# Two-position valve actuator with ten-port valve

**Who needs it, and why**
- Chromatography labs switch gas samples between "load" and "inject". They need a small electric actuator with its valve, in one unit.

**Goals**
- Ten ports for 1/16 inch tube, 10-32 thread. Neighbouring ports join in pairs, and the pairs shift by one port at each change.
- Helium at 28 bar; passages of 0.40 mm bore.
- 0.7 N·m at the valve, turning at 515°/s: about 70 ms for 36°.
- Each position holds with the power off.
- Worn sealing parts can be renewed with the tubes still connected.

**Limits**
- 55 × 55 mm across, 140 mm long with its electrical connector, without cable or tubes.
- 0.7 kg at most; it hangs from a bracket.
- Dry indoor bench, 15 to 35 °C.

**Must fit**
- Bracket on the valve side: four 8-32 screws on a 36 mm square.
- Other valves of the range: round shank of 15.875 mm (5/8 inch), strokes of 30° to 90°.
- M12 A-coded cable, four poles, 4 A a pole.
- A separate 24 V control module, built to suit the drive. It can regulate and watch current.

**Volume and making**
- 2,000 a year.
- We are a precision machining and small-assembly shop. Castings and mouldings come from outside to our drawings.
- Our finest drill that reaches 10 mm deep is 0.8 mm; our finest reamer is 2 mm.

The designer's answer:

## What the valve asks of the drive

Ten equal ports stand 36° apart, so one change is 36°. At 515°/s that takes 36 / 515 = 70 ms, and the output runs at 86 rpm.

The other valves turn 30° to 90°. The end stops therefore belong in each valve, and the drive must be free to turn all round. It will run into a stop at every change, so stall torque and impact, not the 0.7 N·m, size the stops and the mounting.

## Motor, gearing and seal

| Choice | Option | Result at the brief's limits |
|---|---|---|
| Drive | Stepper, direct | A 42 mm frame needs a 47 to 58 mm stack just to hold 0.7 N·m at rest, with nothing spare for running; the next common frame is 57 mm, over the 55 mm limit |
| | DC gearmotor | At 5,000 rpm it needs 58:1; a rotor of 1 × 10⁻⁶ kg·m² brings 0.14 J to the stop |
| | **Stepper with 5:1** | 430 rpm; its rotor brings 0.006 J |
| Gearing | One offset spur pair, 18:90, module 0.4 | Centres 21.6 mm apart; even set diagonally, wheel and motor span 55 mm, with no room for a housing |
| | **Planetary, in line** | Fits inside the motor's 42.3 mm outline |
| Seal | Flat face | Needs 466 N of net thrust for the same contact pressure, and bent passages |
| | **10° cone** | Needs 81 N; ports run straight in |

A two-phase stepper uses all four poles of the cable, which leaves none for a sensor. The module senses the stall at each stop, learns the angle and cuts the current.

## Sealing 28 bar with a spring

A PTFE cone, Ø9 at the ports and 3.6 mm long, turns in a ground steel seat. Six disc springs press it in with about 106 N. Gas at half pressure on the cone's 17.9 mm² of projected area lifts it with 25 N. That leaves 81 N / sin 10° = 466 N on 103 mm², or 4.5 MPa against 2.8 MPa of gas.

Without gas lift, friction is 106 / sin 10° × 0.15 × 4.5 mm, about 0.41 N·m. The rated 0.7 N·m covers it 1.7 times if 0.15 holds; breakaway after a long rest is to be measured. The springs push against a screw in the valve's own nose, so the gearbox carries no sealing thrust.

An outside shop spark-erodes the last 0.8 mm of each port to 0.40 mm, before the seat is ground. Our finest drill that reaches, 0.8 mm, would leave four times the volume there. Each body costs more for it.

Five grooves, 0.8 mm wide, join the ports in pairs. They are 3.8 mm long, which still covers both ports when the rotor lags by 1°.

## Torque from motor to stop

- **Need at the motor:** 0.7 / (5 × 0.9) = 0.16 N·m at 430 rpm.
- **Motor:** bought wound stator and bonded rotor with a 25 mm stack, up to 1.2 A a phase. From the iron I estimate 0.30 to 0.375 N·m holding, and 0.16 to 0.20 N·m at 430 rpm. A 20 mm stack would give only 0.13 to 0.16 N·m there. The first motor must be measured; if it holds more than 0.35 N·m, the module's current is set lower, until it holds just that.
- **Start:** the 70 g rotor has about 5.5 × 10⁻⁶ kg·m². At full load the weakest motor of my estimate has 0.14 N·m left to speed it up from rest, and 0.007 N·m at full speed. If its torque falls evenly between the two, it reaches 45 rad/s in about 5 ms and loses 2 ms.
- **Stall at the valve:** 0.35 × 5 × 0.9 = 1.6 N·m.
- **Gears:** sun 18, three planets of 27, fixed ring 72. A stall puts 1.6 / (3 × 9 mm) = 59 N on each planet pin and 30 N on each tooth. At module 0.4 and 6 mm width that is about 40 MPa at the root.
- **Planet pins:** Ø3; 59 N at 3.15 mm bends them with 70 MPa.
- **Output square:** 5.45 mm; 1.6 N·m gives 48 MPa in torsion.
- **Bearings:** two 688 carry the output and two 625 the motor shaft. Loads are small because thrust stays in the valve.

A slotted coupling on the square turns a Ø2.02 cross pin in the valve's driver. The same pin meets the stops, so stall torque never reaches the seal. It presses each stop with 1.6 / (2 × 3.8 mm) = 210 N.

## Holding valve and bracket

A clamp ring on the front plate takes the 15.875 mm shank. A cross cut frees two jaws and one 6-32 screw closes them. Holding 1.6 N·m at 7.9 mm radius with friction of 0.15 takes 1,350 N of grip in all. At 1 N·m the screw pulls about 1,400 N; part of that bends the jaws, so the grip is to be tested.

The bracket seats on four lands of the front plate, 0.6 mm ahead of the housing's rim. It bears on metal, and none of its load passes through the plastic.

## Pieces, materials and processes

| Piece | Material | Process, and what it asks |
|---|---|---|
| Housing | ABS | Injection moulded; four slides, drafted core |
| Front plate, motor plate | Aluminium 6061-T6 | Milled; fits that must line up cut in one set-up |
| Clamp ring | Aluminium 6061-T6 | Turned, drilled, slit |
| Ring gear | 42CrMo4 | Turned, broached, four flats milled; bores open beyond the tooth roots |
| Carrier with output shaft | 42CrMo4 | Turned, milled, ground |
| Sun, planets | 42CrMo4 | Hobbed, hardened |
| Thrust washer | Spring steel | Laser cut |
| End bells | Aluminium A380 | Die cast with draft and 0.5 mm stock, then machined |
| Motor shaft | Stainless 303 | Turned, ground |
| Valve body | Stainless Nitronic 60 | Turned; ports on an indexing fixture, their inner ends spark-eroded outside |
| Adapter, preload screw | Stainless 303 | Turned |
| Rotor core, driver, thrust pad, coupling | Stainless 420 | Turned, milled, hardened; coupling's square broached |
| Rotor seal | PTFE, carbon-filled | Turned, splined, grooved |
| Winding board | FR4 | Etched, drilled |

Both plates are aluminium for the mass limit: in steel they would add about 0.14 kg. The ring gear's four flats, between its screws, take off another 0.03 kg; left round, it would bring the unit to as much as 0.71 kg. Besides motor set and bearings, I buy pins, bushes, springs, clips, lock washers, a shim ring, screws and connectors.

## Wiring

The M12 socket sits in the rear wall. Its four leads, at least 120 mm long, lie coiled behind the motor and plug into the winding board, so the housing comes right off. No wire crosses a moving joint. The coils lose 2 × 1.2² × 2.9 = 8 W, during a stroke only.

## Assembly and service

1. Close the motor with four tie screws and fix the motor plate to it.
2. Press the rear bearing on the carrier, slide both into the front plate against a snap ring, add the shim ring, press the front bearing on from the other side and fit the clip.
3. Add ring gear, planets, washer and grease; mesh the motor and fit four case screws.
4. Plug in the leads, slide the housing on from the rear and fit its two screws.
5. Fit clamp ring and coupling, engage the finished valve and tighten the pinch screw.

For a new seal, the preload screw comes out of the nose with its springs and pad as one unit. The rotor follows by its stub. Tubes and drive stay in place.

## Check against the brief

| Target | Verdict |
|---|---|
| Ten ports, alternate pairs | Met: ten 10-32 ports for 1/16 inch tube, joined by five grooves |
| 28 bar helium | 4.5 MPa seal pressure on paper; leakage to be tested |
| 0.40 mm passages | **Missed** in the seal: the ports are 0.40 mm, but the grooves that join them are 0.8 mm wide, with about six times the cross-section |
| 0.7 N·m at 515°/s, 70 ms | 0.73 to 0.86 N·m on my motor estimate, so the weakest motor has only 5% in hand; starting adds about 2 ms and the coupling's play 4 ms, so a change takes about 76 ms; to be tested, and the buyer must be asked whether that is quick enough |
| Holds without power | To be tested; seal friction and motor detent hold it |
| Seal change with tubes on | Met: the 9.6 mm rotor passes the nose's 11.3 mm bore |
| 55 × 55 × 140 mm | Met: 47.6 × 47.6 × 131.4 mm |
| 0.7 kg | 0.62 to 0.68 kg estimated; to be weighed |
| 15 to 35 °C, dry | To be tested at the fastest switching rate |
| Bracket, M12 cable, 24 V | Met: four 8-32 holes on a 36 mm square; the socket takes 4 A, the plug inside 2 A, and a phase draws 1.2 A |
| Other valves | Stroke met; the clamp's bore is 15.875 mm too, so each valve's shank fit and pin position are to be checked |
| 2,000 a year | Processes chosen for it; not costed |

Weak spots still open:


- **Air gap.** It is 0.05 mm. With every tolerance against it, the rotor could run an estimated 0.048 mm off centre. Before release the fits must be added up from the drawings, and tightened if the rotor can touch.
- **Seal wear.** The preload screw has only 0.3 mm left to take up. That is 0.05 mm off the cone's face; how many changes it lasts must be tested.
- **Stop impacts.** They work on the threads, so the adapter, preload, case and motor screws get removable threadlocker. Their peak torque isn't in the 1.6 N·m; it must be worked out from the drive's stiffness, and pins, teeth, stops and clamp checked against it.

## Grooves too wide

The seal's grooves must shrink to the cross-section of a 0.40 mm passage, 0.13 mm². The model that follows doesn't have this yet, and it holds up the release.

As the seal wears, it moves up to 0.3 mm along its axis. A groove 0.40 mm wide would then cover only a quarter of each port's width; a wider one must be so shallow that wear and creep of the PTFE could close it. Width, depth and place have to be worked out together and tried on worn seals.

design.py (build123d, millimetres) builds the pieces and their assembly, and ends with product, the parts list, where each made piece names the folder of its shop programs. Its other words: bodies: what moves as one, the first standing still; joins: how the copies of a body hold; joints: a tree, each at 0 in the pose drawn; flexible: thin and springy; stops: copies that meet at the end of a range; couples: gears, screws, belts and cables; cables: drawn only; order: each copy with the way it comes from, and how far; show: about six seconds of the product at work; planet: wheels on a carrier; yearly: how many are made in a year; spec: the ratings, loads, sizes and flows of such a product; turn: leaves its place by turning; drives: what moves each axis; tolerances: datums, sizes and fits that matter, by piece. Part 1 of 2:

FILE: design.py
"""Stepper > sun > three planets in a fixed ring > carrier > square > slotted coupling > cross pin > driver > valve rotor.
Every piece has its axis along its own z, which points from the valve to the socket; its y is up.
A name that ends in _AT is a station on that axis, measured from the flange's front face."""
from math import acos, atan2, cos, degrees, dist, pi, radians, sin, sqrt, tan

from build123d import *


# Threads and fits
NO6, NO8, NO10, PITCH_32 = 0.138 * IN, 0.164 * IN, 0.190 * IN, IN / 32  # 6-32, 8-32 and 10-32 unified threads
M3, M3_PITCH, M3_CLEAR = 3, 0.5, 3.4
FINE_PITCH = 0.75
LEAD, BREAK = 0.3, 0.2  # lead-in chamfer, edge break
SLIP, RUN, TIGHT, JOURNAL = 0.03, 0.05, 0.02, 0.006  # on the diameter: pilot, running fit, press fit, k5 bearing seat
SOFT_TIGHT = 0.06  # press fit of a polymer
EDGE = 1.5  # from a pressed pin's centre to the nearest edge, in its diameters

# Housing
WIDTH, LENGTH, CORNER = 47.6, 90, 7.5
FLANGE, RAMP = 12.5, 0.3
FLANGE_R, REAR_R = 0.4, 0.8
SEAM_R = 0.1  # bead along each chamfer, where two slides of the mould meet
WALL, REAR_WALL, CORE_DRAFT, PLATE_GAP = 1.5, 2.5, 0.55, 0.6
WELL_R, WELL_D, WELL_ANGLE, WELL_DRAFT = 16.2, 6.6, 30, 1.5  # two screw wells in the rear wall

# Clamp ring: a foot, and two jaws that a cross cut frees
CLAMP_D, CLAMP_L = 1.25 * IN, 14.2
FOOT, CROSS_CUT, CUT_END, SLIT = 5.9, 1.2, -1, 0.8
PINCH_X, PINCH_Z = -11.4, -(CLAMP_L + FOOT + CROSS_CUT) / 2
PINCH_SEAT, PINCH_SEAT_D, PINCH_RELIEF, PINCH_RELIEF_D = -7.4, 6, 8.7, 4.4
PINCH_CLEAR, PINCH_L = 3.8, 5 / 8 * IN
CLAMP_BORE, CLAMP_WEB, WEB_BORE = 5 / 8 * IN, 2, 12.7
SPIGOT = 2  # pilot in the front plate's bearing bore
CLAMP_SCREW_R, CLAMP_SCREW_ANGLE, CLAMP_SCREW_L = 11.5, 60, 3 / 8 * IN
CLAMP_GRIP, NO8_CLEAR, NO8_SEAT_D, SEAT_WINDOW = 3, 4.5, 7.1, 3 / 16 * IN  # the counterbores open into the bore

# Valve body; z = 0 is the plane of the ports
VALVE_D, VALVE_FRONT, VALVE_REAR = 29.2, -5.6, 6.6
NOSE_D, NOSE_END = 17.5, -11.6
PORTS, PORT_MOUTH = 10, 5.2
VALVE_TURN = -2
STROKE = 360 / PORTS
PORT_THREAD, PORT_DRILL, PORT_FLOOR = 4.7, 4.1, 5.9
FERRULE_ANGLE, FERRULE_NOSE, PILOT = 40, 1.8, 0.08 * IN  # the tube ends on a flat floor, 0.080 inch beyond the ferrule's nose
TUBE_D, TUBE_FLOOR = 1.65, 9.3
PORT_BORE = 0.4  # spark-eroded outside, as the finest drill that reaches through the port is 0.8
SEAT_D, SEAT_ANGLE, SEAT_FRONT, SEAT_REAR = 9, 10, -2.2, 3.2
NOSE_THREAD, NOSE_THREAD_L, NOSE_BORE = 12, 8, 11.3  # tapped 3.5 pitches deeper than the screw can go
BOSS_THREAD, BOSS_END, RELIEF_D, RELIEF = 10, 11.9, 8.9, 1.3
COLLAR_D, COLLAR_BORE, COLLAR_END = 8.7, 6.5, 15.5
STOP_D, ENTRY = 2.07, 2.7  # the stops are half-round beds for the cross pin, which enters by a slot at mid-stroke
SLEEVE_D, SLEEVE_L, SLEEVE_Z, THROAT_D = 6, 7, 4, 5.3  # the driver's bush
SLEEVE_END = SLEEVE_Z + SLEEVE_L
VALVE_AT = -CLAMP_L - VALVE_REAR

# Inside the valve
SEAL_HALF, GROOVE_W, GROOVE_DEEP = 1.8, 0.8, 1
GROOVE_L = 3  # between the centres of its round ends, which covers both ports while the rotor lags the pin by 1 degree
GROOVE_ANGLES = [(k + 0.5) * STROKE for k in range(0, PORTS, 2)]
LOBES = len(GROOVE_ANGLES)  # a lobe of the core lies under each land, so the seal is right whichever way it goes on
LOBE_CIRCLE, LOBE_R, FLUTE_R = 2.3, 0.9, 1.25
CORE_HEAD_D, CORE_HEAD, CORE_D = 8.5, 0.8, 6.6
STUB_D, STUB, CROWN_R = 4, 2.8, 8  # the rotor is lifted by this stub; its crown bears on the pad
CLIP_BORE, CLIP_D, CLIP_T, CLIP_GROOVE = 3.2, 7, 0.6, 0.7  # DIN 6799 3.2
DRIVER_D, DRIVER_FRONT, DRIVER_SLOT, DRIVER_SLOT_END = 5, 4.2, 1.6, 7.6
SLOT_HOLE_D = DRIVER_SLOT + 0.1  # the slot ends in a drilled hole, which rounds the prongs' roots
SLOT_HOLE_Z = DRIVER_SLOT_END - SLOT_HOLE_D / 2
TAB_D, TAB, TAB_ROOT, TAB_END, TAB_R = 4.4, DRIVER_SLOT - RUN, 3.4, 6.8, 0.015 * IN
TAB_OFFSET = 0.3  # tab and slot lie off the axis, so the rotor goes in one way only
SLEEVE_BORE = DRIVER_D + 0.02 + SOFT_TIGHT  # as bought; pressed in, it closes to 5.02 round a driver of 4.95
CROSS_HOLE_D, CROSS_PIN_L, CROSS_PIN_Z = 2, 12, 13.3
CROSS_PIN_D = CROSS_HOLE_D + TIGHT  # the finest reamer is 2, so the pin is the oversize one
DRIVER_HEAD_D, DRIVER_HEAD_Z, DRIVER_END = 2 * EDGE * CROSS_HOLE_D, SLEEVE_END + LEAD, CROSS_PIN_Z + EDGE * CROSS_HOLE_D  # the pin takes a third of the head
PAD_D, PAD, PAD_STEM_D, PAD_STEM = 8.9, 0.9, 3.9, 1.8
PAD_Z = -SEAL_HALF - CORE_HEAD - STUB
DISC_D, DISC_BORE, DISC_T, DISC_FREE, DISCS = 8, 4.2, 0.3, 0.55, 6  # DIN 2093 B 8
DISC_FITTED = 0.37  # 106 N, less 25 N of gas lift, leave 4.5 MPa on the seal against 2.8 MPa of gas
DISC_DRAWN = 0.39  # the stack is drawn into the screw that it presses on
PRELOAD_L, PRELOAD_KEY, SKIRT_D, SKIRT_BORE, SKIRT_THREAD, DISC_ROOM = 3, 4, 11, 9, 1.8, 8.2
PAD_RING_D, PAD_RING_BORE, PAD_RING_T, PAD_RING_GROOVE = 9.4, 7.4, 0.8, 0.9  # snap ring SB 9: screw, springs and pad stay one unit
PAD_RING_Z = DISCS * DISC_FREE + PAD
PRELOAD_Z = PAD_Z - PAD - DISCS * DISC_FITTED  # one and a half turns from first touch
TAKE_UP = 0.3  # for wear; then the skirt bottoms, before the springs lie flat
SKIRT = SEAT_FRONT - TAKE_UP - PRELOAD_Z

# Adapter and coupling
ADAPTER_L, ADAPTER_THREAD_L, ADAPTER_BORE, ADAPTER_KEY, ADAPTER_KEY_L = 11, 5.2, 13.2, 9 / 16 * IN, 4
COUPLING_D, COUPLING_L, CUP_D, CUP, COUPLING_SLOT, COUPLING_SLOT_L = 12.2, 8.9, 9.2, 4.4, 2.1, 2.4
FLOAT = 0.25  # at each end of the coupling
COUPLING_AT = VALVE_AT + BOSS_END + FLOAT

# Front plate and output
PLATE_W, PLATE_T, PLATE_R, PLATE_HUB = 44, 10.5, 1.5, 14.5
BRACKET_SQUARE = 36
LAND, LAND_W = PLATE_GAP, PLATE_W - BRACKET_SQUARE  # the bracket seats on a land round each hole, clear of the housing's rim
NO8_DRILL, NO8_THREAD_L, NO8_DRILL_L, DRILL_POINT = 3.4, 8, 9.4, 118
OUT_BORE, BEARING_D, BEARING_W, OUT_RACES = 8, 16, 5, (10.6, 13.3)  # two 688 bearings in a through bore, one each side of a snap ring
SNAP_T, SNAP_GROOVE, BORE_GROOVE_D, SHAFT_GROOVE_D = 1, 1.1, 16.6, 7.6  # snap rings SB 16 and SW 8
OUT_BEARING_AT, SHOULDER_D = 2.5, 10
SPACER_AT = OUT_BEARING_AT + BEARING_W  # a shim ring as thick as the snap ring parts the inner rings
SHOULDER_AT = SPACER_AT + SNAP_T + BEARING_W
SQUARE, SQUARE_D, SQUARE_AT, JOURNAL_AT = 5.5, 7.4, -4.2, 0.5
CARRIER_AT, CARRIER_T, SUN_ROOM_D, SUN_ROOM = 15, 4, 10, 0.8

# Planetary stage, greased for life in its closed case
MODULE, PRESSURE_ANGLE, BACKLASH = 0.4, 20, 0.03
SUN_TEETH, PLANET_TEETH, RING_TEETH, PLANETS = 18, 27, 72, 3
RATIO = 1 + RING_TEETH / SUN_TEETH
ORBIT = MODULE * (SUN_TEETH + PLANET_TEETH) / 2
PLANET_W, SUN_W, SUN_BORE, END_PLAY = 6, 7, 4, 0.3
PIN_D, PIN_L, BUSH_D = 3, 10, 6
CARRIER_D = 2 * (ORBIT + EDGE * PIN_D)
BUSH_BORE = PIN_D + 0.04 + TIGHT  # as bought; pressed in, it closes to 3.04 round a pin of 3.01
TEETH_AT = CARRIER_AT + CARRIER_T
SUN_AT, WASHER_AT = TEETH_AT - END_PLAY, TEETH_AT + PLANET_W + END_PLAY
RING_D, RING_L, RING_TIP_D, CASE_PILOT = 42.3, 16.5, 28.1, 31
RING_FLAT = 17.5  # from the axis to each flat on the ring gear's outside
CASE_R, CASE_SCREW, CASE_PITCH, CASE_SCREW_L = 18.3, 2.5, 0.45, 25
CASE_CLEAR, CASE_SEAT_D, CASE_SEAT = 2.7, 4.8, 6.8
DOWEL_D, DOWEL_L, DOWEL_PROUD, DOWEL_ANGLE, DOWEL_HOLE, DOWEL_HOLE_L = 2.5, 8, 2.5, 105, 2.6, 3
WASHER_D, WASHER_BORE, WASHER_T = 30.6, 9, 0.3
MOTOR_PLATE_AT, MOTOR_PLATE_T, MOTOR_PLATE_PILOT, MOTOR_PLATE_CORNER = PLATE_T + RING_L, 5.5, 1.2, 5.3
SINK_D, SUNK_HEAD_D, MOTOR_SCREW_L = 6.8, 2.24 * M3, 10  # ISO 10642 M3

# Motor, NEMA 17
FRAME, FRAME_CORNER, FRAME_R, MOTOR_SQUARE, MOTOR_PILOT, MOTOR_PILOT_L = 42.3, 6.3, 2, 31, 22, 2
FRONT_BELL, STACK, REAR_BELL = 10, 25, 11
TIE_L, TIE_HOLE, TIE_SEAT_D, TIE_SEAT = 40, 3.2, 8, 1
LOCK_D, LOCK_BORE, LOCK_T = 6.2, 3.1, 0.8  # DIN 127 B 3, drawn flat
MOTOR_AT = MOTOR_PLATE_AT + MOTOR_PLATE_T
STACK_AT = MOTOR_AT + FRONT_BELL
ROTOR_AT = STACK_AT + STACK / 2
MOTOR_END_AT = STACK_AT + STACK + REAR_BELL
POLES, POLE_TEETH, ROTOR_TEETH, TOOTH_GAP, TOOTH_DEEP = 8, 6, 50, 0.9, 0.55
STATOR_BORE, SHOE_D, SHOE_GAP, NECK, YOKE = 25, 28.6, 1.3, 4.4, 38.2
AIR_GAP, LIP_FIT = 0.05, 0.01  # each bell's lip is a close fit in the honed bore, and keeps the air gap even
LIP_D = STATOR_BORE - LIP_FIT
LINER, INSULATOR_H, POST_D = 0.5, 3.5, 2.6
PEG_R, PEG_D, PEG_HEAD_D, PEG_HEAD = 18, 1.4, 2.4, 0.6
COIL_IN, COIL_OUT, COIL_BUILD = 14.6, 18.4, 2.6
ROTOR_D, CAP_L, MAGNET_D, MAGNET_L = STATOR_BORE - 2 * AIR_GAP, 10, 22, 2  # 0.9 clear of each bell's lip
BELL_FLOOR, BELL_ROOM, BELL_LIP, HUB_BORE, BELL_HOLE = 2.5, 39, 0.6, 22, 12
CAST_STOCK, OUTER_DRAFT, INNER_DRAFT, CAST_R = 0.5, 1.5, 3.5, 0.8
FRONT_SEAT, FRONT_HUB, REAR_SEAT, REAR_HUB = -0.5, 5, 1.5, 7.8  # 625 bearings; from each bell's outer face
LUG_D, LUG, HOUSING_SCREW_L = 6.6, 3.5, 8  # the housing is screwed to two lugs on the rear bell
WINDOW_L, WINDOW_W, WINDOW_R = 12.6, 5.2, 1.7
WAVE_D, WAVE_BORE, WAVE_T, WAVE_GAP, WAVE_DRAWN = 15.7, 13, 0.2, 1, 1.2  # drawn into the bell that it presses on
MOTOR_BORE, MOTOR_RACES, SHAFT_D = 5, (8.5, 12.5), 6
SHAFT_COLLAR, SHAFT_FLAT = 7.5, 2.6  # the rotor is pressed up to the collar, and its caps are clocked by the flat
FRONT_BEARING_AT = MOTOR_AT + FRONT_SEAT
REAR_BEARING_AT = MOTOR_END_AT - REAR_SEAT - WAVE_GAP - BEARING_W
SHAFT_STEPS = (SUN_W, FRONT_BEARING_AT + BEARING_W - SUN_AT, ROTOR_AT - MAGNET_L / 2 - CAP_L - SUN_AT, REAR_BEARING_AT - SUN_AT)
SHAFT_L = SHAFT_STEPS[3] + BEARING_W + 0.5
WELL_AT = MOTOR_END_AT + LUG

# Wiring
BOARD_T, BOARD_BORE, BOARD_FLATS, BOARD_FOOT, PEG_HOLE = 1, 27.6, 37.4, 11.2, 1.5
HEADER_L, HEADER_W, HEADER_H, HEADER_TAIL, HEADER_Y, HEADER_WALL = 9.9, 4.5, 6, 3.4, 16.1, 0.5  # JST B4B-PH-K
TAIL_GAP = 1  # between the header's solder tails and the coil below them
POST_H = LINER + COIL_BUILD + TAIL_GAP + HEADER_TAIL - BOARD_T
BOARD_AT = STACK_AT + STACK + POST_H
CONTACTS, CONTACT_PITCH, CONTACT_Y, CONTACT_HOLE, PLUG_TOP = 4, 2, HEADER_Y + 0.55, 0.75, 8
COIL_PADS, COIL_PAD_HOLE = [(-11.4, 12.7), (-9.5, 14.4), (9.5, 14.4), (11.4, 12.7)], 0.7
SOCKET_D, SOCKET_FLAT, SOCKET_PLAY = 12, 5.2, 0.15  # M12 x 1, A-coded, IEC 61076-2-101
SOCKET_OUT, SOCKET_IN, SOCKET_FLANGE, SOCKET_KEY, SOCKET_PINS, NUT_T = 9, 3.5, 2, 15, 5, 2.5
SOCKET_LEAD_IN = 0.6
LEAD_D, LEAD_BEND, WIRE_D = 1.1, 3.6, 0.35
LOOP_R, LOOP_STEP, LOOP_PITCH, LOOP_TURNS, LOOP_EXIT = 7, 1.15, 1.5, 2, 30  # the leads lie coiled behind the motor: 120 long at least, so the housing comes right off

UP, DOWN = (Align.CENTER, Align.CENTER, Align.MIN), (Align.CENTER, Align.CENTER, Align.MAX)
CUT = Mode.SUBTRACT


def polar(r, angle):
    return r * cos(radians(angle)), r * sin(radians(angle))


def ring_of(r, count, start=0):
    return [polar(r, start + k * 360 / count) for k in range(count)]


def seat_d(z):
    """Diameter of the valve's cone."""
    return SEAT_D - 2 * z * tan(radians(SEAT_ANGLE))


CLAMP_HOLES = [polar(CLAMP_SCREW_R, side * CLAMP_SCREW_ANGLE) for side in (1, -1)]
BRACKET_HOLES = ring_of(BRACKET_SQUARE / sqrt(2), 4, 45)
MOTOR_HOLES = ring_of(MOTOR_SQUARE / sqrt(2), 4, 45)
CASE_HOLES = ring_of(CASE_R, 4)
DOWEL = polar(CASE_R, DOWEL_ANGLE)
PLANET_PINS = ring_of(ORBIT, PLANETS)
WELLS = ring_of(WELL_R, 2, WELL_ANGLE)
LUGS = [(-x, y) for x, y in WELLS]  # the rear bell faces the other way
PEGS = [polar(PEG_R, 90 + side * 180 / POLES) for side in (1, -1)]
HEADER_PINS = [((k - (CONTACTS - 1) / 2) * CONTACT_PITCH, CONTACT_Y) for k in range(CONTACTS)]


def profile(*corners):
    """The half section of a round piece as (radius, z), from its corners (diameter, z) or (diameter, z, chamfer)."""
    spots, points = [(c[0] / 2, c[1]) for c in corners], []
    for k, (corner, here) in enumerate(zip(corners, spots)):
        if len(corner) == 2:
            points.append(here)
        else:
            for there in (spots[k - 1], spots[(k + 1) % len(spots)]):
                points.append(tuple(a + (b - a) * corner[2] / dist(here, there) for a, b in zip(here, there)))
    return points


def gear_blank(teeth, width, bore):
    tip = MODULE * (teeth + 2)
    return profile((tip, 0, BREAK), (tip, width, BREAK), (bore, width, LEAD), (bore, 0, LEAD))


# Half sections: the outside from front to rear, then the inside back again
CLAMP_SECTION = profile(
    (CLAMP_D, -CLAMP_L, BREAK), (CLAMP_D, 0, BREAK), (BEARING_D - SLIP, 0), (BEARING_D - SLIP, SPIGOT, LEAD),
    (WEB_BORE, SPIGOT), (WEB_BORE, -CLAMP_WEB, LEAD), (CLAMP_BORE, -CLAMP_WEB), (CLAMP_BORE, -CLAMP_L, 0.1))
VALVE_SECTION = profile(
    (NOSE_D, NOSE_END, LEAD), (NOSE_D, VALVE_FRONT), (VALVE_D, VALVE_FRONT, BREAK), (VALVE_D, VALVE_REAR, BREAK),
    (RELIEF_D, VALVE_REAR), (RELIEF_D, VALVE_REAR + RELIEF), (BOSS_THREAD, VALVE_REAR + RELIEF),
    (BOSS_THREAD, BOSS_END - (BOSS_THREAD - COLLAR_D) / 2), (COLLAR_D, BOSS_END), (COLLAR_D, COLLAR_END, LEAD),
    (COLLAR_BORE, COLLAR_END, LEAD), (COLLAR_BORE, SLEEVE_END), (SLEEVE_D, SLEEVE_END - LEAD), (SLEEVE_D, SLEEVE_Z), (THROAT_D, SLEEVE_Z), (THROAT_D, SEAT_REAR),
    (seat_d(SEAT_REAR), SEAT_REAR), (seat_d(SEAT_FRONT), SEAT_FRONT), (NOSE_BORE, SEAT_FRONT), (NOSE_BORE, NOSE_END, 0.6))
ADAPTER_SECTION = profile(
    (CLAMP_BORE - SLIP, 0, BREAK), (CLAMP_BORE - SLIP, ADAPTER_L, 0.5),
    (ADAPTER_BORE, ADAPTER_L, LEAD), (ADAPTER_BORE, ADAPTER_THREAD_L), (BOSS_THREAD, ADAPTER_THREAD_L), (BOSS_THREAD, 0, LEAD))
COUPLING_SECTION = profile(
    (COUPLING_D, 0, LEAD), (COUPLING_D, COUPLING_L, LEAD), (SQUARE, COUPLING_L, LEAD), (SQUARE, CUP), (CUP_D, CUP), (CUP_D, 0, LEAD))
CROWN = CROWN_R - sqrt(CROWN_R ** 2 - STUB_D ** 2 / 4)
CORE_SECTION = profile(
    (STUB_D, PAD_Z + CROWN), (STUB_D, PAD_Z + STUB), (CORE_HEAD_D, PAD_Z + STUB), (CORE_HEAD_D, -SEAL_HALF), (CORE_D, -SEAL_HALF), (CORE_D, SEAL_HALF, 0.5),
    (CLIP_BORE, SEAL_HALF), (CLIP_BORE, SEAL_HALF + CLIP_GROOVE), (TAB_D, SEAL_HALF + CLIP_GROOVE), (TAB_D, TAB_END, LEAD), (0, TAB_END), (0, PAD_Z + CROWN))
DRIVER_SECTION = profile(
    (DRIVER_D - RUN, DRIVER_FRONT, LEAD), (DRIVER_D - RUN, DRIVER_HEAD_Z), (DRIVER_HEAD_D, DRIVER_HEAD_Z, BREAK), (DRIVER_HEAD_D, DRIVER_END, LEAD),
    (0, DRIVER_END), (0, DRIVER_FRONT))
PAD_SECTION = profile((PAD_STEM_D, -PAD - PAD_STEM, LEAD), (PAD_STEM_D, -PAD), (PAD_D, -PAD), (PAD_D, 0), (0, 0), (0, -PAD - PAD_STEM))
PRELOAD_SECTION = profile(
    (NOSE_THREAD, -PRELOAD_L, 0.5), (NOSE_THREAD, SKIRT_THREAD), (SKIRT_D, SKIRT_THREAD + (NOSE_THREAD - SKIRT_D) / 2), (SKIRT_D, SKIRT),
    (SKIRT_BORE, SKIRT, LEAD), (SKIRT_BORE, SKIRT_THREAD), (DISC_ROOM, SKIRT_THREAD - (SKIRT_BORE - DISC_ROOM) / 2), (DISC_ROOM, 0),
    (PRELOAD_KEY, 0), (PRELOAD_KEY, -PRELOAD_L, 0.4))
CARRIER_SECTION = profile(
    (SQUARE_D, SQUARE_AT, 1), (SQUARE_D, JOURNAL_AT - 1), (OUT_BORE + JOURNAL, JOURNAL_AT + LEAD), (OUT_BORE + JOURNAL, SHOULDER_AT),
    (SHOULDER_D, SHOULDER_AT), (SHOULDER_D, CARRIER_AT, 0.5), (CARRIER_D, CARRIER_AT, LEAD), (CARRIER_D, TEETH_AT, LEAD),
    (SUN_ROOM_D, TEETH_AT), (SUN_ROOM_D, TEETH_AT - SUN_ROOM), (0, TEETH_AT - SUN_ROOM), (0, SQUARE_AT))
RING_SECTION = profile(
    (RING_D, 0, LEAD), (RING_D, RING_L, LEAD), (CASE_PILOT, RING_L, LEAD), (CASE_PILOT, WASHER_AT - PLATE_T), (RING_TIP_D, WASHER_AT - PLATE_T, BREAK),
    (RING_TIP_D, TEETH_AT - PLATE_T, BREAK), (CASE_PILOT, TEETH_AT - PLATE_T), (CASE_PILOT, 0, LEAD))
SHAFT_SECTION = profile(
    (SUN_BORE + TIGHT, 0, LEAD), (SUN_BORE + TIGHT, SHAFT_STEPS[0]), (MOTOR_BORE + JOURNAL, SHAFT_STEPS[0], BREAK), (MOTOR_BORE + JOURNAL, SHAFT_STEPS[1]),
    (SHAFT_COLLAR, SHAFT_STEPS[1], BREAK), (SHAFT_COLLAR, SHAFT_STEPS[2]), (SHAFT_D + TIGHT, SHAFT_STEPS[2]), (SHAFT_D + TIGHT, SHAFT_STEPS[3], BREAK),
    (MOTOR_BORE + JOURNAL, SHAFT_STEPS[3]), (MOTOR_BORE + JOURNAL, SHAFT_L, LEAD), (0, SHAFT_L), (0, 0))
POINT = 0.5 / tan(radians(DRILL_POINT / 2))  # a drill's point, for each mm of its diameter
PORT_END = (VALVE_D - SEAT_D) / 2 + BREAK
FERRULE_TAPER = 2 * tan(radians(FERRULE_ANGLE / 2))
FERRULE_MOUTH = FERRULE_NOSE + FERRULE_TAPER * (TUBE_FLOOR - PILOT - PORT_FLOOR)
FERRULE_END = PORT_FLOOR + (FERRULE_MOUTH - TUBE_D) / FERRULE_TAPER
PORT_SECTION = profile(
    (PORT_MOUTH + 2, -1), (NO10, (PORT_MOUTH - NO10) / 2), (NO10, PORT_THREAD), (PORT_DRILL, PORT_THREAD), (PORT_DRILL, PORT_FLOOR),
    (FERRULE_MOUTH, PORT_FLOOR), (TUBE_D, FERRULE_END), (TUBE_D, TUBE_FLOOR), (PORT_BORE, TUBE_FLOOR), (PORT_BORE, PORT_END), (0, PORT_END), (0, -1))
STOPS = [(angle + half_turn, side * (STOP_D - CROSS_PIN_D) / 2) for angle, side in ((0, 1), (STROKE, -1)) for half_turn in (0, 180)]  # direction, and offset to its left


def half(points):
    with BuildSketch(Plane.XZ) as sketch:
        with BuildLine():
            Polyline(*points, close=True)
        make_face()
    return sketch.sketch


def octagon(flats, corner=None, radius=0, z=0):
    """A square with cut corners; a regular octagon if no corner is given."""
    with BuildSketch(Plane.XY.offset(z)) as sketch:
        Rectangle(flats, flats)
        chamfer(sketch.vertices(), corner or flats / (2 + sqrt(2)))
        if radius:
            fillet(sketch.vertices(), radius)
    return sketch.sketch


def flank(teeth, inner, outer, thinner):
    """An involute flank as (radius, angle from the tooth's middle), from the root outward."""
    pitch, alpha = MODULE * teeth / 2, radians(PRESSURE_ANGLE)
    base = pitch * cos(alpha)
    start, middle = max(inner, base), (pi * MODULE / 2 - thinner) / (2 * pitch) + tan(alpha) - alpha
    radii = [start + (outer - start) * share for share in (0, 0.2, 0.55, 1)]
    return [(r, degrees(middle - tan(acos(base / r)) + acos(base / r))) for r in radii]


def toothed(teeth, inner, outer, thinner):
    """The outline of a spur gear with a tooth on +x, or of the hole in an internal one."""
    side, step = flank(teeth, inner, outer, thinner), 360 / teeth
    foot, tip = side[0][1], side[-1][1]
    with BuildLine() as tooth:
        for hand in (-1, 1):
            Spline(*[polar(r, hand * angle) for r, angle in side])
            if side[0][0] > inner:
                Line(polar(inner, hand * foot), polar(side[0][0], hand * foot))
        CenterArc((0, 0), outer, -tip, 2 * tip)
        CenterArc((0, 0), inner, foot, step - 2 * foot)
    with BuildSketch() as sketch:
        make_face([edge.rotate(Axis.Z, k * step) for k in range(teeth) for edge in tooth.edges()])
    return sketch.sketch


def lobe_arcs(grown):
    """The rotor's spline, anticlockwise, grown outward by so much: (start, end, radius) of each lobe, and of each flute with a negative radius."""
    pitch, apart = 360 / LOBES, LOBE_R + FLUTE_R
    along, across = polar(LOBE_CIRCLE, pitch / 2)
    lobes = ring_of(LOBE_CIRCLE, LOBES, (STROKE - pitch) / 2)
    flutes = ring_of(along + sqrt(apart ** 2 - across ** 2), LOBES, STROKE / 2)
    corners = [tuple(a + (b - a) * (LOBE_R + grown) / apart for a, b in zip(lobes[k], flutes[k + side])) for k in range(LOBES) for side in (-1, 0)]
    return [(start, end, (LOBE_R + grown, grown - FLUTE_R)[k % 2]) for k, (start, end) in enumerate(zip(corners, corners[1:] + corners))]


def lobed(grown, z):
    with BuildSketch(Plane.XY.offset(z)) as sketch:
        with BuildLine():
            for start, end, radius in lobe_arcs(grown):
                RadiusArc(start, end, -radius)
        make_face()
    return sketch.sketch


RING_GAPS = (RING_TEETH, MODULE * (RING_TEETH / 2 - 1), MODULE * (RING_TEETH / 2 + 1.25), -BACKLASH)


# ---------------------------------------------------------------- housing

def housing_skin():
    """The outside: a square flange whose corners ramp down to four long chamfers."""
    diagonal = (WIDTH - CORNER) / sqrt(2)
    with BuildPart() as body:
        extrude(octagon(WIDTH, CORNER), LENGTH)
        fillet(body.edges().group_by(Axis.Z)[-1], REAR_R)
    with BuildPart() as skin:
        with BuildSketch():
            RectangleRounded(WIDTH, WIDTH, FLANGE_R)
        extrude(amount=FLANGE + 2 * RAMP)
        for angle in range(45, 360, 90):
            split(bisect_by=Plane((*polar(diagonal, angle), FLANGE + RAMP), z_dir=(*polar(RAMP, angle), CORNER / sqrt(2))), keep=Keep.BOTTOM)
        add(body.part)
        with PolarLocations(diagonal, 4, 45):
            Cylinder(SEAM_R, LENGTH - 2 * REAR_R, align=UP)
    return skin.part


def socket_hole(play, z):
    with BuildSketch(Plane.XY.offset(z)) as hole:
        Circle(SOCKET_D / 2 + play)
        with Locations((0, -SOCKET_FLAT - play)):
            Rectangle(SOCKET_D, SOCKET_D, align=(Align.CENTER, Align.MAX), mode=CUT)
    return hole.sketch


def housing_room():
    """The inside: a square mouth for the front plate, then the room for gearbox and motor"""
    mouth, step = WIDTH - 2 * WALL, PLATE_T + PLATE_GAP
    with BuildPart() as room:
        with BuildSketch():
            RectangleRounded(mouth, mouth, WALL / 2)
        extrude(amount=step, taper=CORE_DRAFT)
        extrude(octagon(PLATE_W, FRAME_CORNER, FRAME_R, step), LENGTH - REAR_WALL - step, taper=CORE_DRAFT)
        with BuildSketch(Plane.XY.offset(WELL_AT)):
            with Locations(*WELLS):
                Circle(WELL_D / 2 + WALL)
        extrude(amount=LENGTH - WELL_AT, taper=-WELL_DRAFT, mode=CUT)
        fillet(room.edges().group_by(Axis.Z)[-1], WALL / 2)
        extrude(socket_hole(SOCKET_PLAY + SOCKET_LEAD_IN, LENGTH - REAR_WALL), SOCKET_LEAD_IN, taper=45)
    return room.part


def housing_openings():
    """In the rear wall: two screw wells with their holes, and the socket's D hole"""
    with BuildPart() as openings:
        with BuildSketch(Plane.XY.offset(WELL_AT + REAR_WALL)):
            with Locations(*WELLS):
                Circle(WELL_D / 2)
        extrude(amount=LENGTH - WELL_AT, taper=-WELL_DRAFT)
        with BuildSketch(Plane.XY.offset(WELL_AT)):
            with Locations(*WELLS):
                Circle(M3_CLEAR / 2)
        extrude(amount=LENGTH + REAR_WALL - WELL_AT)
        extrude(socket_hole(SOCKET_PLAY, WELL_AT), LENGTH + REAR_WALL - WELL_AT)
    return openings.part


def make_housing():  # the leather grain is etched in the mould
    skin, room, openings = housing_skin(), housing_room(), housing_openings()
    with BuildPart() as housing:
        add(skin)
        add(room, mode=CUT)
        add(openings, mode=CUT)
    return housing.part


# ---------------------------------------------------------------- valve mounting

def make_clamp_ring():
    with BuildPart() as clamp:
        revolve(half(CLAMP_SECTION), Axis.Z)
        with Locations((CUT_END, 0, -FOOT)):  # cross cut
            Box(CLAMP_D, 2 * CLAMP_D, CROSS_CUT, align=(Align.MAX, Align.CENTER, Align.MAX), mode=CUT)
            Box(CLAMP_D, SLIT, CLAMP_L, align=(Align.MAX, Align.CENTER, Align.MAX), mode=CUT)
        for y, d, way in ((0, NO6, 1), (PINCH_RELIEF, PINCH_RELIEF_D, 1), (0, PINCH_CLEAR, -1), (PINCH_SEAT, PINCH_SEAT_D, -1)):
            with Locations(Plane((PINCH_X, y, PINCH_Z), z_dir=(0, way, 0))):
                Cylinder(d / 2, CLAMP_D / 2, align=UP, mode=CUT)
        with Locations((0, 0, -CLAMP_GRIP)), PolarLocations(CLAMP_SCREW_R, 2, -CLAMP_SCREW_ANGLE, 4 * CLAMP_SCREW_ANGLE):  # mounting screws
            Cylinder(NO8_CLEAR / 2, CLAMP_GRIP, align=UP, mode=CUT)
            Cylinder(NO8_SEAT_D / 2, CLAMP_L, align=DOWN, mode=CUT)
            Box(NO8_SEAT_D, SEAT_WINDOW, CLAMP_L, align=(Align.MAX, Align.CENTER, Align.MAX), mode=CUT)
    return clamp.part


def make_valve_adapter():
    with BuildPart() as adapter:
        revolve(half(ADAPTER_SECTION), Axis.Z)
        with BuildSketch():  # flats for a 9/16 inch spanner
            Circle(CLAMP_BORE)
            Rectangle(CLAMP_BORE, ADAPTER_KEY, mode=CUT)
        extrude(amount=ADAPTER_KEY_L, mode=CUT)
    return adapter.part


def make_slotted_coupling():
    with BuildPart() as coupling:
        revolve(half(COUPLING_SECTION), Axis.Z)
        Box(SQUARE, SQUARE, COUPLING_L, align=UP, mode=CUT)
        Box(2 * COUPLING_D, COUPLING_SLOT, COUPLING_SLOT_L, align=UP, mode=CUT)
    return coupling.part


# ---------------------------------------------------------------- valve

def make_valve_body():
    with BuildPart() as port:
        revolve(half(PORT_SECTION), Axis.Z)
    with BuildPart() as body:
        revolve(half(VALVE_SECTION).rotate(Axis.Z, STROKE / 2), Axis.Z)
        with Locations((0, 0, NOSE_END)):  # thread for the preload screw
            Cylinder(NOSE_THREAD / 2, NOSE_THREAD_L, align=UP, mode=CUT)
        with PolarLocations(VALVE_D / 2, PORTS):
            add(port.part, rotation=(0, -90, 0), mode=CUT)
        # The cross pin goes in by the slot and turns into its beds, whose lips keep the driver in a loose valve
        with Locations((0, 0, CROSS_PIN_Z - STOP_D / 2)):
            Box(CROSS_PIN_L, ENTRY, COLLAR_END, rotation=(0, 0, STROKE / 2), align=UP, mode=CUT)
        for angle, offset in STOPS:
            with Locations(Plane((*polar(offset, angle + 90), CROSS_PIN_Z), z_dir=(*polar(1, angle), 0))):
                Cylinder(STOP_D / 2, COLLAR_D, align=UP, mode=CUT)
    return body.part


def make_rotor_seal():  # pressed on the core's lobes, between its head and a clip
    spline = lobed(0, -SEAL_HALF)
    with BuildPart() as seal:
        Cone(seat_d(-SEAL_HALF) / 2, seat_d(SEAL_HALF) / 2, 2 * SEAL_HALF, rotation=(0, 0, -STROKE / 2))
        extrude(spline, 2 * SEAL_HALF, dir=(0, 0, 1), mode=CUT)
        for angle in GROOVE_ANGLES:  # each groove joins two ports
            with BuildSketch(Plane((*polar(SEAT_D / 2 - GROOVE_DEEP, angle), 0), x_dir=(*polar(1, angle + 90), 0), z_dir=(*polar(1, angle), 0))):
                SlotCenterToCenter(GROOVE_L, GROOVE_W)
            extrude(amount=2 * GROOVE_DEEP, mode=CUT)
    return seal.part


def make_rotor_core():
    spline = lobed(SOFT_TIGHT / 2, 0)
    with BuildPart() as core:
        revolve(half(CORE_SECTION), Axis.Z)
        with BuildSketch(Plane.XZ):  # crown
            with BuildLine():
                RadiusArc((0, PAD_Z), CORE_SECTION[0], -CROWN_R)
                Polyline(CORE_SECTION[0], CORE_SECTION[-1], (0, PAD_Z))
            make_face()
        revolve(axis=Axis.Z)
        with BuildSketch(Plane.XY.offset(-SEAL_HALF)):  # the lobes turn the seal
            Circle(CORE_HEAD_D)
            add(spline, mode=CUT)
        extrude(amount=2 * SEAL_HALF, mode=CUT)
        with BuildSketch(Plane.YZ) as beside_tab:  # the tab lies in the driver's slot
            with Locations((0, TAB_ROOT)):
                Rectangle(CORE_D, TAB_END, align=(Align.CENTER, Align.MIN))
            with Locations((TAB_OFFSET, TAB_END)):
                Rectangle(TAB, TAB_END, align=(Align.CENTER, Align.MAX), mode=CUT)
            fillet(beside_tab.vertices().group_by(Axis.Y)[0].sort_by(Axis.X)[1:3], TAB_R)  # its roots
            with Locations(*[(TAB_OFFSET + side * TAB / 2, TAB_END) for side in (1, -1)]):  # lead-in
                RegularPolygon(LEAD, 4)
        extrude(amount=CORE_D, both=True, mode=CUT)
    return core.part


def make_valve_driver():
    with BuildPart() as driver:
        revolve(half(DRIVER_SECTION), Axis.Z)
        with Locations((0, TAB_OFFSET, SLOT_HOLE_Z)):
            Box(2 * DRIVER_D, DRIVER_SLOT, SLOT_HOLE_Z, align=DOWN, mode=CUT)
            Cylinder(SLOT_HOLE_D / 2, 2 * DRIVER_D, rotation=(0, 90, 0), mode=CUT)
        with Locations((0, 0, CROSS_PIN_Z)):
            Cylinder(CROSS_HOLE_D / 2, 2 * DRIVER_D, rotation=(0, 90, 0), mode=CUT)
    return driver.part


def make_thrust_pad():
    with BuildPart() as pad:
        revolve(half(PAD_SECTION), Axis.Z)
    return pad.part


def make_preload_screw():  # sunk in the nose
    with BuildPart() as screw:
        revolve(half(PRELOAD_SECTION), Axis.Z)
        with BuildSketch():
            RegularPolygon(PRELOAD_KEY / 2, 6, major_radius=False)
        extrude(amount=-PRELOAD_L, mode=CUT)
        with Locations((0, 0, PAD_RING_Z)):
            Cylinder(PAD_RING_D / 2, PAD_RING_GROOVE, align=UP, mode=CUT)
    return screw.part


# ---------------------------------------------------------------- gearbox

def blind_hole(d, depth):
    """A drilled hole along +z with its point."""
    with BuildPart() as hole:
        revolve(half(profile((d, 0), (d, depth), (0, depth + POINT * d), (0, 0))), Axis.Z)
    return hole.part


def make_front_plate():
    tap_hole, dowel_hole = blind_hole(NO8_DRILL, NO8_DRILL_L), blind_hole(DOWEL_HOLE, DOWEL_HOLE_L)
    with BuildPart() as plate:
        with BuildSketch(Plane.XY.offset(-LAND)):
            RectangleRounded(PLATE_W, PLATE_W, PLATE_R)
        extrude(amount=LAND + PLATE_T)
        chamfer(plate.edges().group_by(Axis.Z)[0], LAND + LEAD)
        chamfer(plate.edges().group_by(Axis.Z)[-1], LEAD)
        for turn in (0, 90):  # between the lands
            Box(2 * PLATE_W, PLATE_W - 2 * LAND_W, LAND, rotation=(0, 0, turn), align=DOWN, mode=CUT)
        Cylinder((CASE_PILOT - SLIP) / 2, PLATE_HUB, align=UP)
        Cylinder(BEARING_D / 2, PLATE_HUB, align=UP, mode=CUT)
        with Locations((0, 0, SPACER_AT)):  # snap ring's groove
            Cylinder(BORE_GROOVE_D / 2, SNAP_GROOVE, align=UP, mode=CUT)
        levels = plate.edges().filter_by(GeomType.CIRCLE).group_by(Axis.Z)
        chamfer(levels[-1] + levels[1], LEAD)
        with Locations(*BRACKET_HOLES):
            Hole(NO8 / 2)
        with Locations(*CLAMP_HOLES):
            add(tap_hole, mode=CUT)
            Cylinder(NO8 / 2, NO8_THREAD_L, align=UP, mode=CUT)
        with Locations(*CASE_HOLES):
            Cylinder(CASE_CLEAR / 2, PLATE_T, align=UP, mode=CUT)
            Cylinder(CASE_SEAT_D / 2, CASE_SEAT, align=UP, mode=CUT)
        with Locations((*DOWEL, PLATE_T)):
            add(dowel_hole, rotation=(180, 0, 0), mode=CUT)
    return plate.part


def make_ring_gear():
    with BuildPart() as ring:
        revolve(half(RING_SECTION), Axis.Z)
        extrude(toothed(*RING_GAPS), RING_L, dir=(0, 0, 1), mode=CUT)
        for angle in (45, (DOWEL_ANGLE + 180) / 2, 225, 315):  # flats midway between the holes, for the mass limit
            with Locations(Plane((*polar(RING_FLAT, angle), 0), z_dir=(*polar(1, angle), 0))):
                Box(2 * RING_D, 2 * RING_D, RING_D, align=UP, mode=CUT)
        with Locations(*CASE_HOLES):
            Cylinder(CASE_CLEAR / 2, RING_L, align=UP, mode=CUT)
        with Locations(DOWEL):
            Cylinder((DOWEL_D - TIGHT) / 2, RING_L, align=UP, mode=CUT)
    return ring.part


def make_motor_plate():
    dowel_hole = blind_hole(DOWEL_HOLE, DOWEL_HOLE_L)
    with BuildPart() as plate:
        extrude(octagon(FRAME, MOTOR_PLATE_CORNER), MOTOR_PLATE_T)
        Cylinder((CASE_PILOT - SLIP) / 2, MOTOR_PLATE_PILOT, align=DOWN)
        Hole(MOTOR_PILOT / 2)  # NEMA 17 pilot
        levels = plate.edges().filter_by(GeomType.CIRCLE).group_by(Axis.Z)
        chamfer(levels[0] + levels[-1], LEAD)
        with Locations(*MOTOR_HOLES):
            Cylinder(M3_CLEAR / 2, MOTOR_PLATE_T, align=UP, mode=CUT)
            Cone(SINK_D / 2, 0, SINK_D / 2, align=UP, mode=CUT)
        with Locations(*CASE_HOLES):
            Cylinder(CASE_SCREW / 2, MOTOR_PLATE_T, align=UP, mode=CUT)
        with Locations(DOWEL):
            add(dowel_hole, mode=CUT)
    return plate.part


def make_carrier():  # one piece with the output shaft
    with BuildPart() as carrier:
        revolve(half(CARRIER_SECTION), Axis.Z)
        with BuildSketch(Plane.XY.offset(OUT_BEARING_AT)):  # snap ring's groove
            Circle(OUT_BORE)
            Circle(SHAFT_GROOVE_D / 2, mode=CUT)
        extrude(amount=-SNAP_GROOVE, mode=CUT)
        with BuildSketch(Plane.XY.offset(SQUARE_AT)):  # output square
            Circle(OUT_BORE)
            Rectangle(SQUARE - RUN, SQUARE - RUN, mode=CUT)
        extrude(amount=JOURNAL_AT - SQUARE_AT, mode=CUT)
        with Locations(*PLANET_PINS):
            Cylinder((PIN_D - TIGHT) / 2, TEETH_AT, align=UP, mode=CUT)
    return carrier.part


def spur_gear(teeth, width, bore):
    with BuildPart() as gear:
        revolve(half(gear_blank(teeth, width, bore)), Axis.Z)
        extrude(toothed(teeth, MODULE * (teeth / 2 - 1.25), MODULE * (teeth / 2 + 1.1), BACKLASH), width, dir=(0, 0, 1), mode=Mode.INTERSECT)
    return gear.part


def make_sun_gear():
    return spur_gear(SUN_TEETH, SUN_W, SUN_BORE)


def make_planet_gear():
    return spur_gear(PLANET_TEETH, PLANET_W, BUSH_D)


def plain_ring(outside, bore, thickness):
    with BuildPart() as ring:
        with BuildSketch():
            Circle(outside / 2)
            Circle(bore / 2, mode=CUT)
        extrude(amount=thickness)
    return ring.part


def make_thrust_washer():
    return plain_ring(WASHER_D, WASHER_BORE, WASHER_T)


# ---------------------------------------------------------------- motor

def bell_outside(front):
    """What the fixed half of the die forms: the cup's outside, with the pilot or the two lugs."""
    rim, face = (FRONT_BELL if front else REAR_BELL) + CAST_STOCK, -CAST_STOCK * front
    with BuildPart() as outside:
        extrude(octagon(FRAME, FRAME_CORNER, FRAME_R, rim), face - rim, taper=OUTER_DRAFT)
        with BuildSketch(Plane.XY.offset(face)):
            with Locations(*([(0, 0)] if front else LUGS)):
                Circle(MOTOR_PILOT / 2 + CAST_STOCK if front else LUG_D / 2)
        extrude(amount=-(MOTOR_PILOT_L if front else LUG + CAST_STOCK), taper=INNER_DRAFT)
        floor = outside.faces().filter_by(Plane.XY).group_by(Axis.Z)[1][0]
        fillet([edge for root in floor.inner_wires() for edge in root.edges()], CAST_R)
    return outside.part


def bell_casting(front):
    """An end bell as cast: a cup for the coils round a cored hub."""
    seat, hub, end = (FRONT_SEAT, FRONT_HUB, -MOTOR_PILOT_L - CAST_STOCK) if front else (REAR_SEAT, REAR_HUB, 0)
    rim = (FRONT_BELL if front else REAR_BELL) + CAST_STOCK
    top, lean = rim + BELL_LIP, 2 * tan(radians(INNER_DRAFT))
    hub_d, seat_core, hole_core = STATOR_BORE + 2 * CAST_STOCK, BEARING_D - 2 * CAST_STOCK, BELL_HOLE - 2 * CAST_STOCK
    outside = bell_outside(front)
    with BuildPart() as casting:
        add(outside)
        extrude(octagon(BELL_ROOM, None, FRAME_R, rim), BELL_FLOOR - rim, taper=INNER_DRAFT, mode=CUT)
        revolve(half(profile((hub_d + lean * (top - BELL_FLOOR), BELL_FLOOR), (hub_d, top), (0, top), (0, BELL_FLOOR))), Axis.Z)
        fillet(casting.faces().filter_by(Plane.XY).filter_by_position(Axis.Z, BELL_FLOOR - 0.1, BELL_FLOOR + 0.1).edges(), CAST_R)
        revolve(half(profile((HUB_BORE, top), (HUB_BORE - lean * (top - hub), hub, CAST_R), (seat_core, hub), (seat_core - lean * (hub - seat), seat + CAST_STOCK),
                             (hole_core, seat + CAST_STOCK), (hole_core - lean * (seat + CAST_STOCK - end), end), (0, end), (0, top))), Axis.Z, mode=CUT)
    return casting.part


def bell_bore(seat, hub):
    """Bearing seat with its lead-in, and the shaft's hole."""
    return profile((BEARING_D + 2 * LEAD, hub), (BEARING_D, hub - LEAD), (BEARING_D, seat), (BELL_HOLE, seat), (BELL_HOLE, -LUG), (0, -LUG), (0, hub))


def bell_rim(length):
    """The rim that seats on the stack, and the lip that centres in its bore."""
    return profile((2 * FRAME, length), (LIP_D, length), (LIP_D, length + BELL_LIP, BREAK), (0, length + BELL_LIP), (0, 2 * length), (2 * FRAME, 2 * length))


BELL_FACE = profile((2 * FRAME, 0), (MOTOR_PILOT - SLIP, 0), (MOTOR_PILOT - SLIP, -MOTOR_PILOT_L, LEAD), (0, -MOTOR_PILOT_L), (0, -FRONT_BELL), (2 * FRAME, -FRONT_BELL))


def make_front_bell():
    casting = bell_casting(front=True)
    with BuildPart() as bell:
        add(casting)
        for turned_away in (bell_rim(FRONT_BELL), BELL_FACE, bell_bore(FRONT_SEAT, FRONT_HUB)):
            revolve(half(turned_away), Axis.Z, mode=CUT)
        with Locations(*MOTOR_HOLES):
            Cylinder(M3 / 2, FRONT_BELL, align=UP, mode=CUT)
    return bell.part


def make_rear_bell():
    casting = bell_casting(front=False)
    with BuildPart() as bell:
        add(casting)
        for turned_away in (bell_rim(REAR_BELL), bell_bore(REAR_SEAT, REAR_HUB)):
            revolve(half(turned_away), Axis.Z, mode=CUT)
        split(bisect_by=Plane.XY.offset(-LUG))
        with Locations(*MOTOR_HOLES):
            Cylinder(TIE_HOLE / 2, REAR_BELL, align=UP, mode=CUT)
            with Locations((0, 0, TIE_SEAT)):  # spot faces
                Cylinder(TIE_SEAT_D / 2, TIE_SEAT + LUG, align=DOWN, mode=CUT)
        with BuildSketch(Plane.XY.offset(-LUG)):  # the lugs' threads and the plug's window
            with Locations(*LUGS):
                Circle(M3 / 2)
            with Locations((0, HEADER_Y)):
                RectangleRounded(WINDOW_L, WINDOW_W, WINDOW_R)
        extrude(amount=LUG + BELL_FLOOR + 2 * CAST_R, mode=CUT)
    return bell.part


def make_motor_shaft():  # the sun's seat is knurled
    with BuildPart() as shaft:
        revolve(half(SHAFT_SECTION), Axis.Z)
        with Locations((0, SHAFT_FLAT, SHAFT_STEPS[2])):
            Box(SHAFT_D, SHAFT_D, SHAFT_L, align=(Align.CENTER, Align.MIN, Align.MIN), mode=CUT)
    return shaft.part

def make_winding_board():
    outline = octagon(BOARD_FLATS)
    with BuildPart() as board:
        with BuildSketch():
            add(outline)
            Circle(BOARD_BORE / 2, mode=CUT)
            with Locations((0, BOARD_FOOT)):
                Rectangle(BOARD_BORE, FRAME, align=(Align.CENTER, Align.MIN), mode=Mode.INTERSECT)
            for spots, d in ((PEGS, PEG_HOLE), (HEADER_PINS, CONTACT_HOLE), (COIL_PADS, COIL_PAD_HOLE)):
                with Locations(*spots):
                    Circle(d / 2, mode=CUT)
        extrude(amount=BOARD_T)
    return board.part


# ---------------------------------------------------------------- bought parts

def make_stator_stack():
    outline, yoke = octagon(FRAME, FRAME_CORNER, FRAME_R), octagon(YOKE)
    with BuildPart() as stack:
        with BuildSketch():
            add(outline)
            add(yoke, mode=CUT)
            Circle(SHOE_D / 2)
            with PolarLocations(YOKE / 4, POLES):
                Rectangle(YOKE / 2 + 1, NECK)
            Circle(STATOR_BORE / 2, mode=CUT)
            with PolarLocations(SHOE_D / 2, POLES, 180 / POLES):
                Rectangle(2 * (SHOE_D - STATOR_BORE), SHOE_GAP, mode=CUT)
            for gap in range(1, POLE_TEETH):
                with PolarLocations(STATOR_BORE / 2, POLES, (gap - POLE_TEETH / 2) * 360 / ROTOR_TEETH):
                    Rectangle(2 * TOOTH_DEEP, TOOTH_GAP, mode=CUT)
            with Locations(*MOTOR_HOLES):
                Circle(TIE_HOLE / 2, mode=CUT)
        extrude(amount=STACK)
    return stack.part


def make_insulator(posts):
    """Stands on the stack's end face; its liners reach to the stack's middle."""
    with BuildPart() as insulator:
        extrude(octagon(YOKE), INSULATOR_H)
        extrude(octagon(YOKE - 2 * LINER), INSULATOR_H, mode=CUT)
        with BuildSketch():  # a cheek on each pole shoe
            Circle(SHOE_D / 2 + 0.1)
            Circle(SHOE_D / 2 - LINER, mode=CUT)
            with PolarLocations(SHOE_D / 2, POLES, 180 / POLES):
                Rectangle(NECK, SHOE_GAP, mode=CUT)
        extrude(amount=INSULATOR_H)
        with PolarLocations((SHOE_D + YOKE) / 4 - LINER / 2, POLES):
            Box((YOKE - SHOE_D) / 2, NECK + 2 * LINER, LINER, align=UP)
        with PolarLocations((COIL_IN + COIL_OUT) / 2, POLES):
            with GridLocations(0, NECK + LINER, 1, 2):
                Box(COIL_OUT - COIL_IN, LINER, STACK / 2 - LINER, align=DOWN)
        if posts:  # they carry the board
            with BuildSketch():
                with PolarLocations(PEG_R + 0.5, 2, 90 - 180 / POLES, 720 / POLES):
                    SlotCenterToCenter(1, POST_D)
            extrude(amount=POST_H)
            with Locations(*[(x, y, POST_H + BOARD_T) for x, y in PEGS]):  # hot staked over it
                Cylinder(PEG_D / 2, BOARD_T, align=DOWN)
                Cylinder(PEG_HEAD_D / 2, PEG_HEAD, align=UP)
    return insulator.part


def make_winding(phase):
    """Phase 0 or 1: a coil on every second pole."""
    across, along = NECK + 2 * LINER, STACK + 2 * LINER
    link_r, link_z = (COIL_IN + 1.2, COIL_OUT - 1.2)[phase], -along / 2 - COIL_BUILD - 2 * WIRE_D
    with BuildPart() as coil:
        with BuildSketch(Plane.YZ.offset(COIL_IN)):
            RectangleRounded(across + 2 * COIL_BUILD, along + 2 * COIL_BUILD, COIL_BUILD)
        extrude(amount=COIL_OUT - COIL_IN)
        fillet(coil.edges().filter_by(Plane.YZ), 0.8)
        Box(FRAME, across, along, mode=CUT)
    with BuildPart() as winding:
        with PolarLocations(0, POLES // 2, phase * 360 / POLES):
            add(coil.part)
        with Locations((0, 0, link_z)):
            Torus(link_r, WIRE_D / 2, rotation=(0, 0, 180 / POLES))
            with PolarLocations(link_r, POLES // 2, phase * 360 / POLES):
                Box(1.5 * WIRE_D, 2 * WIRE_D, 5 * WIRE_D)
    return winding.part


def make_rotor_cap():
    """Its teeth stand a quarter pitch off the flat, so two caps back to back stand half a pitch apart."""
    with BuildPart() as cap:
        with BuildSketch():
            Circle(ROTOR_D / 2)
            Circle(SHAFT_D / 2, mode=CUT)
            with Locations((0, SHAFT_FLAT + SLIP)):
                Rectangle(SHAFT_D, SHAFT_D / 2, align=(Align.CENTER, Align.MIN))
            with PolarLocations(ROTOR_D / 2, ROTOR_TEETH, 90 / ROTOR_TEETH):
                Rectangle(2 * TOOTH_DEEP, TOOTH_GAP, mode=CUT)
        extrude(amount=CAP_L)
    return cap.part


def make_rotor_magnet():
    return plain_ring(MAGNET_D, SHAFT_D + 0.1, MAGNET_L)


def make_bearing_outer(inner_d, race_d):
    """Outer ring, balls and shields."""
    with BuildPart() as ring:
        revolve(half(profile((BEARING_D, 0, BREAK), (BEARING_D, BEARING_W, BREAK), (race_d, BEARING_W), (race_d, BEARING_W - 0.3),
                             (inner_d + 0.1, BEARING_W - 0.3), (inner_d + 0.1, 0.3), (race_d, 0.3), (race_d, 0))), Axis.Z)
    return ring.part


def make_bearing_inner(bore, inner_d):
    with BuildPart() as ring:
        revolve(half(profile((inner_d, 0), (inner_d, BEARING_W), (bore, BEARING_W, BREAK), (bore, 0, BREAK))), Axis.Z)
    return ring.part


def make_bearing_spacer():
    return plain_ring(SHOULDER_D, OUT_BORE + 2 * RUN, SNAP_T)


def make_bush(outside, bore, length):
    with BuildPart() as bush:
        revolve(half(profile((outside, 0, BREAK), (outside, length, BREAK), (bore, length), (bore, 0))), Axis.Z)
    return bush.part


def make_split_ring(outside, bore, gap, thickness=SNAP_T):
    with BuildPart() as ring:
        with BuildSketch():
            Circle(outside / 2)
            Circle(bore / 2, mode=CUT)
            Rectangle(gap, outside, align=(Align.CENTER, Align.MIN), mode=CUT)
        extrude(amount=thickness)
    return ring.part


def make_wave_washer():
    period, rise = (WAVE_D + WAVE_BORE) / 4, WAVE_DRAWN - WAVE_T
    wave = [(k * period / 8, rise * (1 + cos(k * pi / 4)) / 2) for k in range(-10, 11)]
    with BuildPart() as washer:
        with BuildSketch(Plane.XZ):
            with BuildLine():
                lower = Spline(*wave)
                upper = Spline(*[(x, z + WAVE_T) for x, z in wave])
                Line(lower @ 0, upper @ 0)
                Line(lower @ 1, upper @ 1)
            make_face()
        extrude(amount=WAVE_D, both=True)
        Cylinder(WAVE_D / 2, WAVE_D, mode=Mode.INTERSECT)
        Hole(WAVE_BORE / 2)
    return washer.part


def make_disc_spring():
    with BuildPart() as disc:
        revolve(half(profile((DISC_D, 0), (DISC_D, DISC_T), (DISC_BORE, DISC_DRAWN), (DISC_BORE, DISC_DRAWN - DISC_T))), Axis.Z)
    return disc.part


def make_rotor_clip():
    with BuildPart() as clip:
        with BuildSketch():
            Circle(CLIP_D / 2)
            Circle(CLIP_BORE / 2, mode=CUT)
            Rectangle(0.84 * CLIP_BORE, CLIP_D, align=(Align.CENTER, Align.MIN), mode=CUT)
        extrude(amount=CLIP_T)
    return clip.part


def make_pin(d, length):
    with BuildPart() as pin:
        Cylinder(d / 2, length, align=UP)
        chamfer(pin.edges().filter_by(GeomType.CIRCLE), d / 10)
    return pin.part


def make_cap_screw(d, length, head_d, key):
    with BuildPart() as screw:
        revolve(half(profile((d, -length, 0.12 * d), (d, 0), (head_d, 0), (head_d, d, 0.08 * d), (0, d), (0, -length))), Axis.Z)
        with BuildSketch(Plane.XY.offset(d)):
            RegularPolygon(key / 2, 6, major_radius=False)
        extrude(amount=-0.55 * d, mode=CUT)
    return screw.part


def make_countersunk_screw(length):
    with BuildPart() as screw:
        revolve(half(profile((M3, -length, LEAD), (M3, (M3 - SUNK_HEAD_D) / 2), (SUNK_HEAD_D, 0), (0, 0), (0, -length))), Axis.Z)
        with BuildSketch():
            RegularPolygon(1, 6, major_radius=False)
        extrude(amount=-1.3, mode=CUT)
    return screw.part


def make_pan_screw(length):
    head_d, head = 5.6, 2.4
    with BuildPart() as screw:
        revolve(half(profile((M3, -length, LEAD), (M3, 0), (head_d, 0), (head_d, head), (0, head), (0, -length))), Axis.Z)
        fillet(screw.edges().filter_by(GeomType.CIRCLE).sort_by(Axis.Z)[-1], head / 2)
        with BuildSketch(Plane.XY.offset(head)):
            Rectangle(3, 0.7)
            Rectangle(0.7, 3)
        extrude(amount=-1.4, mode=CUT)
    return screw.part


def make_header():
    with BuildPart() as header:
        with Locations((0, HEADER_Y)):
            Box(HEADER_L, HEADER_W, HEADER_H, align=UP)
        with BuildSketch(Plane.XY.offset(3 * HEADER_WALL)):
            with Locations((0, HEADER_Y)):
                Rectangle(HEADER_L - 2 * HEADER_WALL, HEADER_W - 2 * HEADER_WALL)
                Rectangle(HEADER_L / 2, HEADER_W, align=(Align.CENTER, Align.MAX))  # keyway
        extrude(amount=HEADER_H, mode=CUT)
        with Locations(*[(x, y, -HEADER_TAIL) for x, y in HEADER_PINS]):
            Box(0.5, 0.5, HEADER_TAIL + HEADER_H - 1.2, align=UP)
    return header.part


def make_plug():
    with BuildPart() as plug:
        with BuildSketch(Plane.XY.offset(3 * HEADER_WALL)):
            with Locations((0, HEADER_Y)):
                Rectangle(HEADER_L - 2 * HEADER_WALL + 2 * TIGHT, HEADER_W - 2 * HEADER_WALL + 2 * TIGHT)
                Rectangle(HEADER_L / 2 - 0.2, HEADER_W / 2, align=(Align.CENTER, Align.MAX))  # key
        extrude(amount=PLUG_TOP - 3 * HEADER_WALL)
        with Locations((0, HEADER_Y, PLUG_TOP)):
            Box(HEADER_L, HEADER_W, 0.8, align=DOWN)
        with Locations(*HEADER_PINS):
            Box(0.5, 0.5, HEADER_H, align=UP, mode=CUT)
    return plug.part


def make_socket():
    """Its flange lies against the inside of the rear wall, at z = 0."""
    top = REAR_WALL + SOCKET_OUT
    with BuildPart() as socket:
        revolve(half(profile((9, -SOCKET_IN), (9, 0), (SOCKET_D, 0), (SOCKET_D, top, 0.5), (8.4, top, LEAD), (8.4, REAR_WALL), (0, REAR_WALL), (0, -SOCKET_IN))), Axis.Z)
        with Locations((0, -SOCKET_FLAT)):
            Box(SOCKET_D, SOCKET_D, top, align=(Align.CENTER, Align.MAX, Align.MIN), mode=CUT)
        with BuildSketch():
            RegularPolygon(SOCKET_KEY / 2, 6, major_radius=False)
        extrude(amount=-SOCKET_FLANGE)
        with Locations(*ring_of(SOCKET_PINS / 2, CONTACTS, 45), (0, 4)):  # contacts and coding key
            Cylinder(0.5, top - 2, align=UP)
    return socket.part
